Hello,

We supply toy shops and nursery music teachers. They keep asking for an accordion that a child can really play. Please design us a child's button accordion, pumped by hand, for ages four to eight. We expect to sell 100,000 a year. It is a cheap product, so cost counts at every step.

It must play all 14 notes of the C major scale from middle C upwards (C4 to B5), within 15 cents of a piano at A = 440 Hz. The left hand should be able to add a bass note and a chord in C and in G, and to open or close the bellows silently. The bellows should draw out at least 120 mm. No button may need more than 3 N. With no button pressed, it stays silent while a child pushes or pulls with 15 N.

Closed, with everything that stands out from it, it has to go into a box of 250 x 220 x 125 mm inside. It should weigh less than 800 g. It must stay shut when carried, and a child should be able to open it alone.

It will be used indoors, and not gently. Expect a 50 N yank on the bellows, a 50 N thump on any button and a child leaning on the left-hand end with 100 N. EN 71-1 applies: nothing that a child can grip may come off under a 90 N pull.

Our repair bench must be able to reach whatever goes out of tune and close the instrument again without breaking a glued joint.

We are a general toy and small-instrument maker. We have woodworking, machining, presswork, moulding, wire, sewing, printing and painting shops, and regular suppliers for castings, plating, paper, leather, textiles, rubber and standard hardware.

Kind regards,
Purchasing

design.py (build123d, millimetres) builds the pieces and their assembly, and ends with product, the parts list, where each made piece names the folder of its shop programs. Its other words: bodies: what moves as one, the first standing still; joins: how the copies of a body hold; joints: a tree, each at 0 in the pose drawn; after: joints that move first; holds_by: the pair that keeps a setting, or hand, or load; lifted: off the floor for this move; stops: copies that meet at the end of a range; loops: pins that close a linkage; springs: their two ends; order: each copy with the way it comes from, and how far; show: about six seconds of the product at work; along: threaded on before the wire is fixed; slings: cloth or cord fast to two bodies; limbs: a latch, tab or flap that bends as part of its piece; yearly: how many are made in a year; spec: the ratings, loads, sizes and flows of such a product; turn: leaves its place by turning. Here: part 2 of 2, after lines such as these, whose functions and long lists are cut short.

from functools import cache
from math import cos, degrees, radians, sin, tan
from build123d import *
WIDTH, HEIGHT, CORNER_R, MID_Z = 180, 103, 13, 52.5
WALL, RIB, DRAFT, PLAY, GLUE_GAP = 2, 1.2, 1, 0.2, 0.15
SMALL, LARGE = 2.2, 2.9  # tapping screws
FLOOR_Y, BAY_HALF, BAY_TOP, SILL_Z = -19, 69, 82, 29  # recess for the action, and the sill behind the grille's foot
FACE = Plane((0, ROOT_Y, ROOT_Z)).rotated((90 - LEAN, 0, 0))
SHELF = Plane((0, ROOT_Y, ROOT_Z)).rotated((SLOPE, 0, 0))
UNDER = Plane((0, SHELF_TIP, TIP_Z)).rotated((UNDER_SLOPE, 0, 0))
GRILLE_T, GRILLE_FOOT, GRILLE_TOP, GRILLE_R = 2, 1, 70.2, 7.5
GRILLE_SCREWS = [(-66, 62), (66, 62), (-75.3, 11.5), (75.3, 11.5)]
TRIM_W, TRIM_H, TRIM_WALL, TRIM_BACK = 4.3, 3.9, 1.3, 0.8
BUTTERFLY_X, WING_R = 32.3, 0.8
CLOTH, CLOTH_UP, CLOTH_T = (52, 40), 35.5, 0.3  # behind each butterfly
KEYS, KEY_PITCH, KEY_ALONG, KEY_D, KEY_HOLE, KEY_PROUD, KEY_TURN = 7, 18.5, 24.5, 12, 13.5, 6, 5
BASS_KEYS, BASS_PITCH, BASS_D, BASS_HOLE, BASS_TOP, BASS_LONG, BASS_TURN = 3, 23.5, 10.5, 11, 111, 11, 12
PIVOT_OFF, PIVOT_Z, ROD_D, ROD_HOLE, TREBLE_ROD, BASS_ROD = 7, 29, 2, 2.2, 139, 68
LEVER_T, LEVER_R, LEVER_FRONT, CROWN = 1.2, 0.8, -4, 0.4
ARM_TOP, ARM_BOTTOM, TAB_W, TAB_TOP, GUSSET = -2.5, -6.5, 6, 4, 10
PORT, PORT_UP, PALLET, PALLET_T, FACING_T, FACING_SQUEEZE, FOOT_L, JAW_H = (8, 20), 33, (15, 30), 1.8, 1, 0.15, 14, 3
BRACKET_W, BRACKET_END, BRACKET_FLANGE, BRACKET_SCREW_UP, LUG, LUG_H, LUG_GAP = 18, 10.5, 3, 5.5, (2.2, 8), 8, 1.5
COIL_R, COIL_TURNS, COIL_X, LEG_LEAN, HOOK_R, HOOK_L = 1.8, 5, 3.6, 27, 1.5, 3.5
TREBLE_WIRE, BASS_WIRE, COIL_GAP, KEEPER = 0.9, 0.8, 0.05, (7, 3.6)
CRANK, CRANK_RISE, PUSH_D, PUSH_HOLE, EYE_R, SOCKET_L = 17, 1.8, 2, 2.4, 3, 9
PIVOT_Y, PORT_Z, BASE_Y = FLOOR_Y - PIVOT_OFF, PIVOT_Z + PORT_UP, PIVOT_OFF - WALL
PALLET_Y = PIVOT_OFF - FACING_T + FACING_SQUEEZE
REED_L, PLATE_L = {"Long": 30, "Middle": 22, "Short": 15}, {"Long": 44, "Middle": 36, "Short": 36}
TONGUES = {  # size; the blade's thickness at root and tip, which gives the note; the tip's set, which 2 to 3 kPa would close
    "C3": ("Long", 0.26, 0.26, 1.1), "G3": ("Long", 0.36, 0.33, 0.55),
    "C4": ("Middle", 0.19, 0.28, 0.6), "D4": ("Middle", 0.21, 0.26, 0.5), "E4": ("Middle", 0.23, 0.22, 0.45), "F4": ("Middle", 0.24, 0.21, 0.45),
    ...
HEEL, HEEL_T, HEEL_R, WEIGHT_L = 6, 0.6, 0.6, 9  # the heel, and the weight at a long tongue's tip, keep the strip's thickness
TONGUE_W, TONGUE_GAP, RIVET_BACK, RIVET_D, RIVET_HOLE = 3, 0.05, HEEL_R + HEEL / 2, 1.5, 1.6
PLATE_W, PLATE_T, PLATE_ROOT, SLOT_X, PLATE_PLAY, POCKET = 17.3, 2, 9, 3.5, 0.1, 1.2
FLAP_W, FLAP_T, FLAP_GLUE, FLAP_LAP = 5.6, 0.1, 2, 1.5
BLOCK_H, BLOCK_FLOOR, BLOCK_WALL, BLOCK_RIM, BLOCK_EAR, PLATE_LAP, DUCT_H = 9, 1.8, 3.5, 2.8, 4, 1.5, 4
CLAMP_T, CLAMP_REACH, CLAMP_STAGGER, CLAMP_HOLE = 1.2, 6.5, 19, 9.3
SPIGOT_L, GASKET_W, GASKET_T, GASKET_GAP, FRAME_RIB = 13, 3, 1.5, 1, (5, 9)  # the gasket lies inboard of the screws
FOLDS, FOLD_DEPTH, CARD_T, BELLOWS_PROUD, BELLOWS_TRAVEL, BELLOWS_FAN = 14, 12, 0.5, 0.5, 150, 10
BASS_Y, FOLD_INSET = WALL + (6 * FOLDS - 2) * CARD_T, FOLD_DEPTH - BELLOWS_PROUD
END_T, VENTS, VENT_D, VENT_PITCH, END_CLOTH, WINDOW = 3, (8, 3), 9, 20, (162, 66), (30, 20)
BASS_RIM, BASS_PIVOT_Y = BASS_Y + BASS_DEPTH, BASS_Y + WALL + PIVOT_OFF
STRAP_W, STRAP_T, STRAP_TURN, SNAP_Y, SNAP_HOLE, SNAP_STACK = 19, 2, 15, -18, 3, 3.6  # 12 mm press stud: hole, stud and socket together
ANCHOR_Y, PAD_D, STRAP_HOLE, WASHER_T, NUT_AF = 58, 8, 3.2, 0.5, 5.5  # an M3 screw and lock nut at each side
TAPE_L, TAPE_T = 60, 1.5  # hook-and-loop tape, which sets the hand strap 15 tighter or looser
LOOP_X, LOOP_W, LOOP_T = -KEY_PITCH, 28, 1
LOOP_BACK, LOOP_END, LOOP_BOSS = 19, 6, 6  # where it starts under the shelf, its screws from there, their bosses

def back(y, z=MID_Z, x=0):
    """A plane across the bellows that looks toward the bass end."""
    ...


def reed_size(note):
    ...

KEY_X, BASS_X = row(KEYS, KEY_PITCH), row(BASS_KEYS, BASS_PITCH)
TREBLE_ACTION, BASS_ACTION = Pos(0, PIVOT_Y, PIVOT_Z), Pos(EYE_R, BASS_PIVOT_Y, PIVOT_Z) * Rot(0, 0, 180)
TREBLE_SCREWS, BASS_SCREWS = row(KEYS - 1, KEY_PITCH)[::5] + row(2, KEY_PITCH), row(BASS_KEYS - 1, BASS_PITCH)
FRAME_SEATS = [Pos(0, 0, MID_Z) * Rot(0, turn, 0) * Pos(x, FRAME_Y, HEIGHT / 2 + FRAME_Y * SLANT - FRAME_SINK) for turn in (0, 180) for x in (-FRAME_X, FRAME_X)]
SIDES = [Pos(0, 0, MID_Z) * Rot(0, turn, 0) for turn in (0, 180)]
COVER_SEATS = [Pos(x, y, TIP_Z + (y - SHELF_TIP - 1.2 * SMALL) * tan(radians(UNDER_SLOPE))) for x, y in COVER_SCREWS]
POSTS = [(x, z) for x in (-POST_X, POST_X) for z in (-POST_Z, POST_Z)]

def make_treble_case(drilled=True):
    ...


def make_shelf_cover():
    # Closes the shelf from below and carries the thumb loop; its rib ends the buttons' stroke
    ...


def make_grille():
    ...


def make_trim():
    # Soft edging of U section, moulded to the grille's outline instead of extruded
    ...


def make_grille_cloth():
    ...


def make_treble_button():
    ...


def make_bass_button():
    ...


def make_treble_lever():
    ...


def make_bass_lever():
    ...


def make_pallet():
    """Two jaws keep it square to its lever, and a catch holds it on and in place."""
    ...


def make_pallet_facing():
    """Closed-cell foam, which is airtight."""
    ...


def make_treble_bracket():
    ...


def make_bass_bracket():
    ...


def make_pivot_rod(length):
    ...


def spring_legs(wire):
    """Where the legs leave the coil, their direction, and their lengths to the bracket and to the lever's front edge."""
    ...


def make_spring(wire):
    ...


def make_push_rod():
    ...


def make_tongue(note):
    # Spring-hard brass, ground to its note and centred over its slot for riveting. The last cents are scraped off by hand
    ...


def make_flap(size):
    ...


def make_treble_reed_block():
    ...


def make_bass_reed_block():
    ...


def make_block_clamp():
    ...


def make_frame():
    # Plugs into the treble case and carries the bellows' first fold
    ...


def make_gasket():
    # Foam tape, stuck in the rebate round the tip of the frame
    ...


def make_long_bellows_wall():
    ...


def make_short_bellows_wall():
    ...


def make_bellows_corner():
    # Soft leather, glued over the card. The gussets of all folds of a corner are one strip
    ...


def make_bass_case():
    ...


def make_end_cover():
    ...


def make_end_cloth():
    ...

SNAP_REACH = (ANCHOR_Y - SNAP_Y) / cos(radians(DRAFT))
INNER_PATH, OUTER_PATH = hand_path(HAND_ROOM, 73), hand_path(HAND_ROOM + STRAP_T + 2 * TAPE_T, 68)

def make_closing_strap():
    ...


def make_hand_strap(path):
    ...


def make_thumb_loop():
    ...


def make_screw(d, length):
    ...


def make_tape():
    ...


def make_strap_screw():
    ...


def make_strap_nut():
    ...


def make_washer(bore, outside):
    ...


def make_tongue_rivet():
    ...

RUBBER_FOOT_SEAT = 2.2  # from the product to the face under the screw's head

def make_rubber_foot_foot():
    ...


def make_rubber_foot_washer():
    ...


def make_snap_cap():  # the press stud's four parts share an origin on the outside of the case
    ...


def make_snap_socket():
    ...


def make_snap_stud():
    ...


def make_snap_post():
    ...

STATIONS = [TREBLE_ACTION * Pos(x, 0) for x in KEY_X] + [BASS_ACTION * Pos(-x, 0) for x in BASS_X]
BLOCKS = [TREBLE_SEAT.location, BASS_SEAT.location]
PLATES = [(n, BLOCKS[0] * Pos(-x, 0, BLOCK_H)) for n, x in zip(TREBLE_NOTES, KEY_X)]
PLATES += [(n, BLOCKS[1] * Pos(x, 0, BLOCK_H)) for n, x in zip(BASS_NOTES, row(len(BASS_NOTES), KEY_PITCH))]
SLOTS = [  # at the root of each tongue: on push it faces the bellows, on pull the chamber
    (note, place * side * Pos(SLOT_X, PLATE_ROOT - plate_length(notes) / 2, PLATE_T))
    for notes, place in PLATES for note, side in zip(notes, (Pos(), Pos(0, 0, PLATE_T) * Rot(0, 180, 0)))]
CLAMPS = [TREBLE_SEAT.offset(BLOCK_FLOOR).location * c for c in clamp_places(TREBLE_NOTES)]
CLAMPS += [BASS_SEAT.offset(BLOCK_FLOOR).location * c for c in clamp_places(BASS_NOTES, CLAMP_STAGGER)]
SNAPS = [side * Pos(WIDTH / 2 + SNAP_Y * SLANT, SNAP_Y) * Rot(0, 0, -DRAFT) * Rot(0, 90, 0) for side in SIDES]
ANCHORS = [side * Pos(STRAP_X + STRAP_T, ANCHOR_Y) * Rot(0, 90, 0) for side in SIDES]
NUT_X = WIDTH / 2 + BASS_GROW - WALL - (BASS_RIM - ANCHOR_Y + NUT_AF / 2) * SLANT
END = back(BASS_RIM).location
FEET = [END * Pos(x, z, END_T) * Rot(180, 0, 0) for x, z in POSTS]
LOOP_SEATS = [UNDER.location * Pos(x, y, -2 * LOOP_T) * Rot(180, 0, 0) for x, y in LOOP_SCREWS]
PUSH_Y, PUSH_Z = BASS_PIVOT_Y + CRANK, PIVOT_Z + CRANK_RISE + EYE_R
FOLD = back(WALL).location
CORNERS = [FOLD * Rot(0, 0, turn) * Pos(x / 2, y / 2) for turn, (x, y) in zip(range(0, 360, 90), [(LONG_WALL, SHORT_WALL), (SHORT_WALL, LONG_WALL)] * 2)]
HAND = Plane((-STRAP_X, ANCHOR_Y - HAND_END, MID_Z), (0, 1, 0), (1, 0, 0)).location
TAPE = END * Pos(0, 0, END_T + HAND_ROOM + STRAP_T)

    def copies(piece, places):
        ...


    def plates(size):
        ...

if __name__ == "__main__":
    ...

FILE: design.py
    def tongues(note):
        return copies(make_tongue(note), [place for n, place in SLOTS if n == note])

    def flaps(size):
        return copies(make_flap(size), [place * Pos(0, 0, -PLATE_T - FLAP_T) for note, place in SLOTS if reed_size(note) == size])

    upright, across = Plane.YZ.offset(-LEVER_T / 2).location, Rot(90, 0, 0)
    grille = FACE.location * Pos(0, 0, TRIM_BACK)

    small_screws = [grille * Pos(x, up, GRILLE_T) for x, up in GRILLE_SCREWS] + [seat * Rot(180, 0, 0) for seat in COVER_SEATS]
    small_screws += [action * Pos(x, BASE_Y, BRACKET_SCREW_UP) * across for action, xs in ((TREBLE_ACTION, TREBLE_SCREWS), (BASS_ACTION, BASS_SCREWS)) for x in xs]
    small_screws += [seat * Pos(0, 0, WASHER_T) for seat in LOOP_SEATS] + FRAME_SEATS
    assembly = Compound(children=[
        Pos() * make_treble_case(),  # Treble case-1
        UNDER.location * make_shelf_cover(),  # Shelf cover-1
        grille * make_grille(),  # Grille-1
        FACE.location * make_trim(),  # Trim-1
        *copies(make_grille_cloth(), [grille * Pos(x, CLOTH_UP, -CLOTH_T) for x in (-BUTTERFLY_X, BUTTERFLY_X)]),  # Grille cloth
        UNDER.location * Pos(LOOP_X, LOOP_BACK, -2 * LOOP_T) * Rot(0, 0, -90) * make_thumb_loop(),  # Thumb loop-1
        *copies(make_treble_button(), [SHELF.location * Pos(x, -KEY_ALONG, ARM_TOP) for x in KEY_X]),  # Treble button
        *copies(make_treble_lever(), [s * upright for s in STATIONS[:KEYS]]),  # Treble lever
        *copies(make_spring(TREBLE_WIRE), STATIONS[:KEYS]),  # Treble spring
        TREBLE_ACTION * make_treble_bracket(),  # Treble bracket-1
        TREBLE_ACTION * make_pivot_rod(TREBLE_ROD),  # Treble rod-1
        *copies(make_pallet(), [s * Pos(0, PALLET_Y, PORT_UP) * across for s in STATIONS]),  # Pallet
        *copies(make_pallet_facing(), [s * Pos(0, PALLET_Y + FACING_T, PORT_UP) * across for s in STATIONS]),  # Pallet facing
        BLOCKS[0] * make_treble_reed_block(),  # Treble reed block-1
        BLOCKS[1] * make_bass_reed_block(),  # Bass reed block-1
        *copies(make_block_clamp(), CLAMPS),  # Block clamp
        *plates("Long"),  # Long reed plate
        *plates("Middle"),  # Middle reed plate
        *plates("Short"),  # Short reed plate
        *tongues("C3"),  # Tongue C3
        *tongues("G3"),  # Tongue G3
        *tongues("C4"),  # Tongue C4
        *tongues("D4"),  # Tongue D4
        *tongues("E4"),  # Tongue E4
        *tongues("F4"),  # Tongue F4
        *tongues("G4"),  # Tongue G4
        *tongues("A4"),  # Tongue A4
        *tongues("B4"),  # Tongue B4
        *tongues("C5"),  # Tongue C5
        *tongues("D5"),  # Tongue D5
        *tongues("E5"),  # Tongue E5
        *tongues("F5"),  # Tongue F5
        *tongues("G5"),  # Tongue G5
        *tongues("A5"),  # Tongue A5
        *tongues("B5"),  # Tongue B5
        *flaps("Short"),  # Short flap
        *flaps("Middle"),  # Middle flap
        *flaps("Long"),  # Long flap
        Pos() * make_frame(),  # Frame-1
        back(-SPIGOT_L).location * make_gasket(),  # Gasket-1
        *copies(make_long_bellows_wall(), [FOLD * Rot(0, 0, turn) * Pos(HEIGHT / 2 - FOLD_INSET, 0) for turn in (90, 270)]),  # Long bellows wall
        *copies(make_short_bellows_wall(), [FOLD * Rot(0, 0, turn) * Pos(WIDTH / 2 - FOLD_INSET, 0) for turn in (0, 180)]),  # Short bellows wall
        *copies(make_bellows_corner(), CORNERS),  # Bellows corner
        Pos() * make_bass_case(),  # Bass case-1
        BASS_ACTION * make_bass_bracket(),  # Bass bracket-1
        BASS_ACTION * make_pivot_rod(BASS_ROD),  # Bass rod-1
        *copies(make_bass_lever(), [s * upright for s in STATIONS[KEYS:]]),  # Bass lever
        *copies(make_spring(BASS_WIRE), STATIONS[KEYS:]),  # Bass spring
        *copies(make_push_rod(), [Pos(x, PUSH_Y, PUSH_Z) for x in BASS_X]),  # Push rod
        *copies(make_bass_button(), [Pos(x, PUSH_Y, BASS_TOP - BASS_LONG) for x in BASS_X]),  # Bass button
        END * make_end_cover(),  # End cover-1

        END * Pos(0, 0, -CLOTH_T) * make_end_cloth(),  # End cloth-1
        HAND * make_hand_strap(INNER_PATH),  # Inner hand strap-1
        SIDES[1] * SIDES[0].inverse() * HAND * make_hand_strap(OUTER_PATH),  # Outer hand strap-1
        TAPE * make_tape(),  # Hook tape-1
        TAPE * Pos(0, 0, TAPE_T) * make_tape(),  # Loop tape-1
        *copies(make_closing_strap(), [snap * Pos(0, SNAP_REACH, SNAP_STACK) * Rot(0, 0, -90) for snap in SNAPS]),  # Closing strap
        *copies(make_snap_cap(), SNAPS),  # Snap cap
        *copies(make_snap_socket(), SNAPS),  # Snap socket
        *copies(make_snap_stud(), SNAPS),  # Snap stud
        *copies(make_snap_post(), SNAPS),  # Snap post
        *copies(make_rubber_foot_foot(), FEET),  # Foot
        *copies(make_rubber_foot_washer(), FEET),  # Foot washer
        *copies(make_washer(2.7, 6), LOOP_SEATS),  # Loop washer
        *copies(make_washer(3.2, 7), ANCHORS),  # Strap washer
        *copies(make_strap_screw(), [a * Pos(0, 0, WASHER_T) for a in ANCHORS]),  # Strap screw
        *copies(make_strap_nut(), [side * Pos(NUT_X, ANCHOR_Y) * Rot(0, -90, 0) for side in SIDES]),  # Strap nut
        *copies(make_tongue_rivet(), [place * Pos(0, -RIVET_BACK, HEEL_T) for _, place in SLOTS]),  # Tongue rivet
        *copies(make_screw(SMALL, 8), small_screws),  # Small screw
        *copies(make_screw(LARGE, 9.5), [c * Pos(0, 0, CLAMP_T) for c in CLAMPS]),  # Clamp screw
        *copies(make_screw(LARGE, 13), [END * Pos(x, z, END_T + RUBBER_FOOT_SEAT) for x, z in POSTS]),  # Foot screw
    ])


def named(piece, first, last=None):
    return [f"{piece}-{i}" for i in range(first, (last or first) + 1)]

def numbered(pieces):
    return [f"{piece}-{pieces[:i + 1].count(piece)}" for i, piece in enumerate(pieces)]


def made(material, finish, *pieces, **more):
    return {piece: {"folder": piece.lower().replace(" ", "_"), "material": material, "finish": finish, **more} for piece in pieces}


def put(names, way, travel=30):
    return {"put": [names] if isinstance(names, str) else names, "from": list(way), "travel": travel}


def at(place, *offset):
    return list((place * Pos(*offset)).position)


PLATE_NAMES = numbered([f"{reed_size(notes[0])} reed plate" for notes, _ in PLATES])
TONGUE_NAMES = numbered([f"Tongue {note}" for note, _ in SLOTS])
FLAP_NAMES = numbered([f"{reed_size(note)} flap" for note, _ in SLOTS])
RIVET_NAMES = named("Tongue rivet", 1, len(SLOTS))
WALL_NAMES = ["Short bellows wall-1", "Long bellows wall-1", "Short bellows wall-2", "Long bellows wall-2"]
CORNER_NAMES = named("Bellows corner", 1, 4)
KEY_NUMBERS, BASS_NUMBERS = range(1, KEYS + 1), range(1, BASS_KEYS + 1)
LEVERS = named("Treble lever", 1, KEYS) + named("Bass lever", 1, BASS_KEYS)
SPRINGS = named("Treble spring", 1, KEYS) + named("Bass spring", 1, BASS_KEYS)
MOVERS = [f"key {i}" for i in KEY_NUMBERS] + [f"bass key {i}" for i in BASS_NUMBERS]
FRONT, REAR, ABOVE, BELOW, LEFT, RIGHT = (0, -1, 0), (0, 1, 0), (0, 0, 1), (0, 0, -1), (-1, 0, 0), (1, 0, 0)
OUT = tuple(FACE.z_dir)


def reed_steps(end, plates, outer, inner):
    """Each plate gets a tongue and a flap on both faces, and is waxed into its block before the block is carried in."""
    steps = [{"put": [f"{end.title()} reed block-1"]}]
    for i in plates:
        reed = [{"put": [PLATE_NAMES[i]]}]
        for slot, way, other in ((2 * i, outer, inner), (2 * i + 1, inner, outer)):
            reed += [put(TONGUE_NAMES[slot], way), put(RIVET_NAMES[slot], way), put(FLAP_NAMES[slot], other)]
        steps += [{"group": f"reed {i + 1}", "steps": reed}, put(f"@reed {i + 1}", outer)]
    return {"group": f"{end} reeds", "steps": steps}


def action_steps(end, first, last, levers, away):
    return {"group": f"{end} action", "steps": [
        {"put": [f"{end.title()} bracket-1"]}, *(put(crank, (0, away, 0), 60) for crank in levers),
        {"put": SPRINGS[first - 1:last], "path": [[0, 8 * away, 0], [-6 * away, 0, 0], [0, 40 * away, 0]]}, put(f"{end.title()} rod-1", RIGHT, 150),
        put(named("Pallet", first, last), (0, -away, 0)), put(named("Pallet facing", first, last), (0, -away, 0))]}


def spring_ends(station, wire):
    start, way, tail, leg = spring_legs(wire)
    return at(station, start - way * tail + (COIL_X + COIL_TURNS * (wire + COIL_GAP), 0, 0)), at(station, start + way * leg)


def tune(*notes):
    return [{"move": {**dict.fromkeys(MOVERS, 0), key: KEY_TURN if key in MOVERS[:KEYS] else BASS_TURN, "bellows": to}, "seconds": 0.6} for key, to in notes]


RED, BLACK, WHITE = "#a81426 plastic", "black plastic", "white plastic"
BUMPER = "rubber foot 12 x 6, screw hole M3, 3 kg"
PRESS_STUD = {"bought": "strap snap 12 mm, four parts, brass, grip 2 mm", "material": "brass", "finish": "nickel", "grams": 0.5}

product = {
    "name": "Child's seven-button accordion",
    "yearly": 100000,
    "pieces": {
        **made("ABS", RED, "Treble case", "Shelf cover", "Grille", "Frame", "Bass case"),
        **made("ABS", WHITE, "Treble button", "Bass button"),
        **made("ABS", BLACK, "Pallet", "Treble reed block", "Bass reed block", "End cover"),
        **made("acetal (POM)", WHITE, "Treble bracket", "Bass bracket"),
        **made("TPE", WHITE, "Trim"),
        **made("steel DC01", "nickel", "Treble lever", "Bass lever", "Block clamp"),
        **made("stainless spring steel 301", "stainless steel", "Treble rod", "Bass rod", "Push rod", "Treble spring", "Bass spring"),
        **made("aluminium 5052-H32", "aluminium", *(f"{size} reed plate" for size in REED_L)),
        **made("brass C260", "brass", *(f"Tongue {note}" for note in TONGUES)),
        **made("PET", WHITE, *(f"{size} flap" for size in REED_L), flexible=True),
        **made("foam", "black foam", "Pallet facing"),
        **made("fabric", "#b0b0b0 fabric", "Grille cloth", "End cloth"),
        **made("fabric", "black fabric", "Closing strap"),
        **made("card", "black fabric", "Long bellows wall", "Short bellows wall"),
        **made("leather", BLACK, "Thumb loop", "Inner hand strap", "Outer hand strap", "Bellows corner"),  # with a coated face
        **dict.fromkeys(("Hook tape", "Loop tape"), {"bought": "hook-and-loop tape 25 x 60, sew-on", "material": "fabric", "finish": "black fabric", "grams": 0.5}),
        **dict.fromkeys(("Snap cap", "Snap socket", "Snap stud", "Snap post"), PRESS_STUD),
        "Gasket": {"bought": "self-adhesive foam tape 3 x 1.5", "material": "foam", "finish": "black foam", "grams": 0.5},
        "Foot": {"bought": BUMPER, "material": "rubber", "finish": "black rubber", "grams": 0.54},
        "Foot washer": {"bought": BUMPER, "material": "zinc steel", "finish": "zinc steel", "grams": 0.37},
        "Tongue rivet": {"bought": "RIVET 1.5x2.6"},
        "Loop washer": {"bought": "ISO7089 M2.5"},
        "Strap washer": {"bought": "ISO7089 M3"},
        "Strap screw": {"bought": "ISO7045 M3x14"},
        "Strap nut": {"bought": "ISO10511 M3"},
        "Small screw": {"bought": "TAPPING 2.2x8"},
        "Clamp screw": {"bought": "TAPPING 2.9x9.5"},
        "Foot screw": {"bought": "TAPPING 2.9x13"},
    },
    "bodies": {
        "treble": ["Treble case-1"],
        "folds": WALL_NAMES + CORNER_NAMES,
        "bass": [
            *(f"{piece}-1" for piece in ("Bass case", "Bass bracket", "Bass rod", "Bass reed block", "End cover", "End cloth")),
            "Inner hand strap-1", "Outer hand strap-1", "Hook tape-1", "Loop tape-1",
            *(name for piece in ("Closing strap", "Snap cap", "Snap socket", "Strap washer", "Strap screw", "Strap nut") for name in named(piece, 1, 2)),
            *(name for piece in ("Foot", "Foot washer", "Foot screw") for name in named(piece, 1, 4)),
            *named("Block clamp", 3, 4), *named("Clamp screw", 3, 4), *named("Small screw", 15, 16),
            *SPRINGS[KEYS:], *PLATE_NAMES[KEYS:], *TONGUE_NAMES[2 * KEYS:], *FLAP_NAMES[2 * KEYS:], *RIVET_NAMES[2 * KEYS:]],
        **{body: [LEVERS[i - 1], f"Pallet-{i}", f"Pallet facing-{i}", *named("Treble button", i) * (i <= KEYS)] for i, body in enumerate(MOVERS, 1)},
        **{f"push {i}": [f"Push rod-{i}", f"Bass button-{i}"] for i in BASS_NUMBERS},
    },
    "joins": [
        # The pallets snap on and can rock; once the action is screwed down and they lie on their seats, a drop of glue fixes each
        *([crank, f"Pallet-{i}", how] for i, crank in enumerate(LEVERS, 1) for how in ("glue", "snap")),
        *([f"Pallet facing-{i}", f"Pallet-{i}", "glue"] for i in range(1, len(LEVERS) + 1)),
        *([f"Treble button-{i}", f"Treble lever-{i}", "glue"] for i in KEY_NUMBERS),
        *([f"Bass button-{i}", f"Push rod-{i}", "glue"] for i in BASS_NUMBERS),
        *([plate, "Treble reed block-1" if i < KEYS else "Bass reed block-1", "glue"] for i, plate in enumerate(PLATE_NAMES)),  # reed wax
        *([flap, PLATE_NAMES[i // 2], "glue"] for i, flap in enumerate(FLAP_NAMES)),  # at the rivet's end only; the rest lifts in the wind
        ["Trim-1", "Grille-1", "glue"],  # the TPE trim's groove is brushed with polyolefin primer, then bonded all along with flexible cyanoacrylate
        *([cloth, "Grille-1", "glue"] for cloth in named("Grille cloth", 1, 2)),
        *([post, "Treble case-1", "glue"] for post in named("Snap post", 1, 2)),  # sealed under their heads: they pass through the air chamber's wall
        *([f"{end} reed block-1", f"{end} case-1", "glue"] for end in ("Treble", "Bass")),  # bedded in sealant, round every port
        ["End cloth-1", "End cover-1", "glue"], ["Gasket-1", "Frame-1", "glue"],
        *([piece, end, "glue"] for piece in WALL_NAMES + CORNER_NAMES for end in ("Frame-1", "Bass case-1")),
        *([CORNER_NAMES[i - k], wall, "glue"] for i, wall in enumerate(WALL_NAMES) for k in (0, 1)),
        ["Hook tape-1", "Inner hand strap-1", "sew"], ["Loop tape-1", "Outer hand strap-1", "sew"],
    ],
    "joints": [
        # Only the bellows guides the ends, which can also twist; its stacked corners end the push and their taut gussets the pull
        {"name": "fan", "type": "hinge", "on": "treble", "moves": "folds", "at": [0, WALL, MID_Z], "axis": ABOVE, "range": [-BELLOWS_FAN, BELLOWS_FAN],
         "after": {"strap 1": STRAP_TURN, "strap 2": STRAP_TURN, "bellows": BELLOWS_TRAVEL / 2}, "holds_by": "hand", "lifted": True},
        {"name": "bellows", "type": "slide", "on": "folds", "moves": "bass", "at": [0, BASS_Y, MID_Z], "axis": REAR, "range": [0, BELLOWS_TRAVEL],
         "after": {"strap 1": STRAP_TURN, "strap 2": STRAP_TURN}, "holds_by": "hand", "lifted": True},
        *({"name": f"key {i}", "type": "hinge", "on": "treble", "moves": f"key {i}", "at": at(STATIONS[i - 1]), "axis": RIGHT, "range": [0, KEY_TURN]} for i in KEY_NUMBERS),
        *({"name": f"bass key {i}", "type": "hinge", "on": "bass", "moves": f"bass key {i}", "at": at(STATIONS[KEYS + i - 1]), "axis": LEFT, "range": [0, BASS_TURN]} for i in BASS_NUMBERS),
        *({"name": f"push {i}", "type": "hinge", "on": f"bass key {i}", "moves": f"push {i}", "at": [x + EYE_R, PUSH_Y, PUSH_Z - EYE_R], "axis": RIGHT} for i, x in enumerate(BASS_X, 1)),
    ],
    "loops": [{"between": ["bass", f"push {i}"], "type": "slot", "at": [x, PUSH_Y, MID_Z + HEIGHT / 2], "axis": RIGHT, "along": ABOVE} for i, x in enumerate(BASS_X, 1)],
    "stops": [
        *({"joint": body, "at": 0, "between": [f"Pallet facing-{i}", "Treble case-1" if i <= KEYS else "Bass case-1"]} for i, body in enumerate(MOVERS, 1)),
        *({"joint": f"key {i}", "at": KEY_TURN, "between": [f"Treble lever-{i}", "Shelf cover-1"]} for i in KEY_NUMBERS),
        *({"joint": f"bass key {i}", "at": BASS_TURN, "between": [f"Bass lever-{i}", "Bass bracket-1"]} for i in BASS_NUMBERS),
    ],
    "springs": [
        {"copy": spring, "from": [end, tips[0]], "to": [body, tips[1]]}
        for spring, body, station, end in zip(SPRINGS, MOVERS, STATIONS, ["treble"] * KEYS + ["bass"] * BASS_KEYS)
        for tips in [spring_ends(station, TREBLE_WIRE if end == "treble" else BASS_WIRE)]],
    "limbs": [  # unsnapped, the straps hang limp and swivel on their screws
        {"name": f"strap {i}", "of": f"Closing strap-{i}", "box": [[STRAP_W / 2, -STRAP_W, -1], [SNAP_REACH + STRAP_W, STRAP_W, STRAP_T + 1]],
         "at": at(SNAPS[i - 1], 0, SNAP_REACH - STRAP_W / 2, SNAP_STACK + STRAP_T / 2), "axis": axis, "range": [0, STRAP_TURN], "with": [f"Snap cap-{i}", f"Snap socket-{i}"]}
        for i, axis in ((1, ABOVE), (2, BELOW))],
    "slings": [[piece, "treble", "bass"] for piece in WALL_NAMES + CORNER_NAMES],
    "order": [
        {"put": ["Treble case-1"]},
        *(step for i, side in ((1, 1), (2, -1)) for step in (
            {"put": [f"Snap post-{i}"], "path": [[-6 * side, 0, 0], [0, 30, 0]]}, put(f"Snap stud-{i}", (side, 0, 0)))),
        action_steps("treble", 1, KEYS, LEVERS[:KEYS], -1),
        {"put": ["@treble action"], "path": [[0, -0.5, 0], [0, 0, -9], [0, -6, 0], [0, 0, -75]]},  # carried in clear of the floor
        put(named("Small screw", 11, 14), FRONT, 80),
        put(named("Treble button", 1, KEYS), SHELF.z_dir),
        {"group": "cover", "steps": [{"put": ["Shelf cover-1"]}, put("Thumb loop-1", BELOW), put(named("Loop washer", 1, 2), -UNDER.z_dir), put(named("Small screw", 17, 18), -UNDER.z_dir)]},
        put("@cover", BELOW), put(named("Small screw", 5, 10), BELOW),
        reed_steps("treble", range(KEYS), REAR, FRONT), put("@treble reeds", REAR),
        put(named("Block clamp", 1, 2), REAR), put(named("Clamp screw", 1, 2), REAR),
        {"group": "grille", "steps": [{"put": ["Grille-1"]}, put("Trim-1", FACE.y_dir, 80), put(named("Grille cloth", 1, 2), -FACE.z_dir)]},
        put("@grille", OUT, 60), put(named("Small screw", 1, 4), OUT, 60),
        {"group": "bass end", "steps": [
            {"put": ["Bass case-1"]},
            *({"group": f"crank {i}", "steps": [
                {"put": [f"Bass lever-{i}"]}, {**put(f"Push rod-{i}", ABOVE), "turn": {"at": [x + EYE_R, PUSH_Y, PUSH_Z], "axis": REAR, "angle": 125}},
                put(f"Bass button-{i}", ABOVE)]}
              for i, x in enumerate(BASS_X, 1)),
            action_steps("bass", KEYS + 1, len(LEVERS), [f"@crank {i}" for i in BASS_NUMBERS], 1),
            {"put": ["@bass action"], "path": [[0, 0.1, 0], [0, 0, -10], [0, 50, 0]]},  # the buttons pass their holes from inside
            put(named("Small screw", 15, 16), REAR, 50),
            reed_steps("bass", range(KEYS, len(PLATES)), FRONT, REAR), put("@bass reeds", FRONT),
            put(named("Block clamp", 3, 4), FRONT), put(named("Clamp screw", 3, 4), FRONT),
            {"group": "bellows", "steps": [
                {"put": CORNER_NAMES}, *(put(wall, way, 20) for wall, way in zip(WALL_NAMES, (RIGHT, BELOW, LEFT, ABOVE)))]},
            put("@bellows", FRONT), put("Frame-1", FRONT), put("Gasket-1", FRONT)]},
        put("@bass end", REAR),
        put(named("Small screw", 19, 20), ABOVE), put(named("Small screw", 21, 22), BELOW),
        {"group": "hand strap", "steps": [{"put": ["Inner hand strap-1"]}, put("Hook tape-1", REAR), put("Loop tape-1", REAR), put("Outer hand strap-1", REAR, 60)]},
        put("@hand strap", REAR, 60),
        *(step for i, way in ((1, RIGHT), (2, LEFT)) for step in (
            {"group": f"strap {i}", "steps": [{"put": [f"Closing strap-{i}"]}, put([f"Snap cap-{i}", f"Snap socket-{i}"], way)]},
            put(f"@strap {i}", way), put(f"Strap washer-{i}", way), put(f"Strap screw-{i}", way),
            {"put": [f"Strap nut-{i}"], "path": [[-8 * way[0], 0, 0], [0, 30, 0], [0, 0, 70]]})),
        {"group": "end", "steps": [{"put": ["End cover-1"]}, put("End cloth-1", FRONT)]},
        {"put": ["@end"], "path": [[0, 1, 0], [0, 0, 120]]},  # slid in under the hand strap
        *(put([f"Foot-{i}", f"Foot washer-{i}"], REAR) for i in range(1, 5)), put(named("Foot screw", 1, 4), REAR),
    ],
    "spec": {
        "size": [None, None, 105], "grams": 680,
        "loads": [
            {"joint": "key 4", "newtons": 50}, {"joint": "bass key 2", "newtons": 50}, {"joint": "bellows", "newtons": 15},
            {"on": "End cover-1", "newtons": 100, "way": FRONT}, {"on": "Treble button-4", "newtons": 90, "way": tuple(SHELF.z_dir)},
            {"on": "Foot-1", "newtons": 90, "way": REAR}, {"on": "Snap stud-1", "newtons": 90, "way": RIGHT}, {"on": "Bass button-2", "newtons": 90, "way": ABOVE}],
        "flows": [
            {"of": "air", "bar": 0.01, "in": at(BLOCKS[0], 0, 0, BLOCK_FLOOR), "out": [0, PIVOT_Y - WALL, BAY_TOP - WALL],
             "open": {"key 4": KEY_TURN}, "shut": {"key 4": 0}, "bore": 2},
            {"of": "air", "bar": 0.01, "in": [BASS_X[-1] + EYE_R, BASS_Y / 2, PORT_Z], "out": [0, BASS_RIM - WALL, MID_Z],
             "open": {"bass key 3": BASS_TURN}, "shut": {"bass key 3": 0}, "bore": 2}],
    },
    "show": [
        {"move": {"strap 1": STRAP_TURN, "strap 2": STRAP_TURN}, "seconds": 0.6},
        *tune(("bass key 3", 130), ("key 1", 70), ("key 2", 20), ("key 3", 90), ("key 5", 140), ("bass key 1", 80), ("key 7", 40), ("key 4", 0)),
        {"move": {"key 4": 0, "strap 1": 0, "strap 2": 0}, "seconds": 0.6},
    ],
}
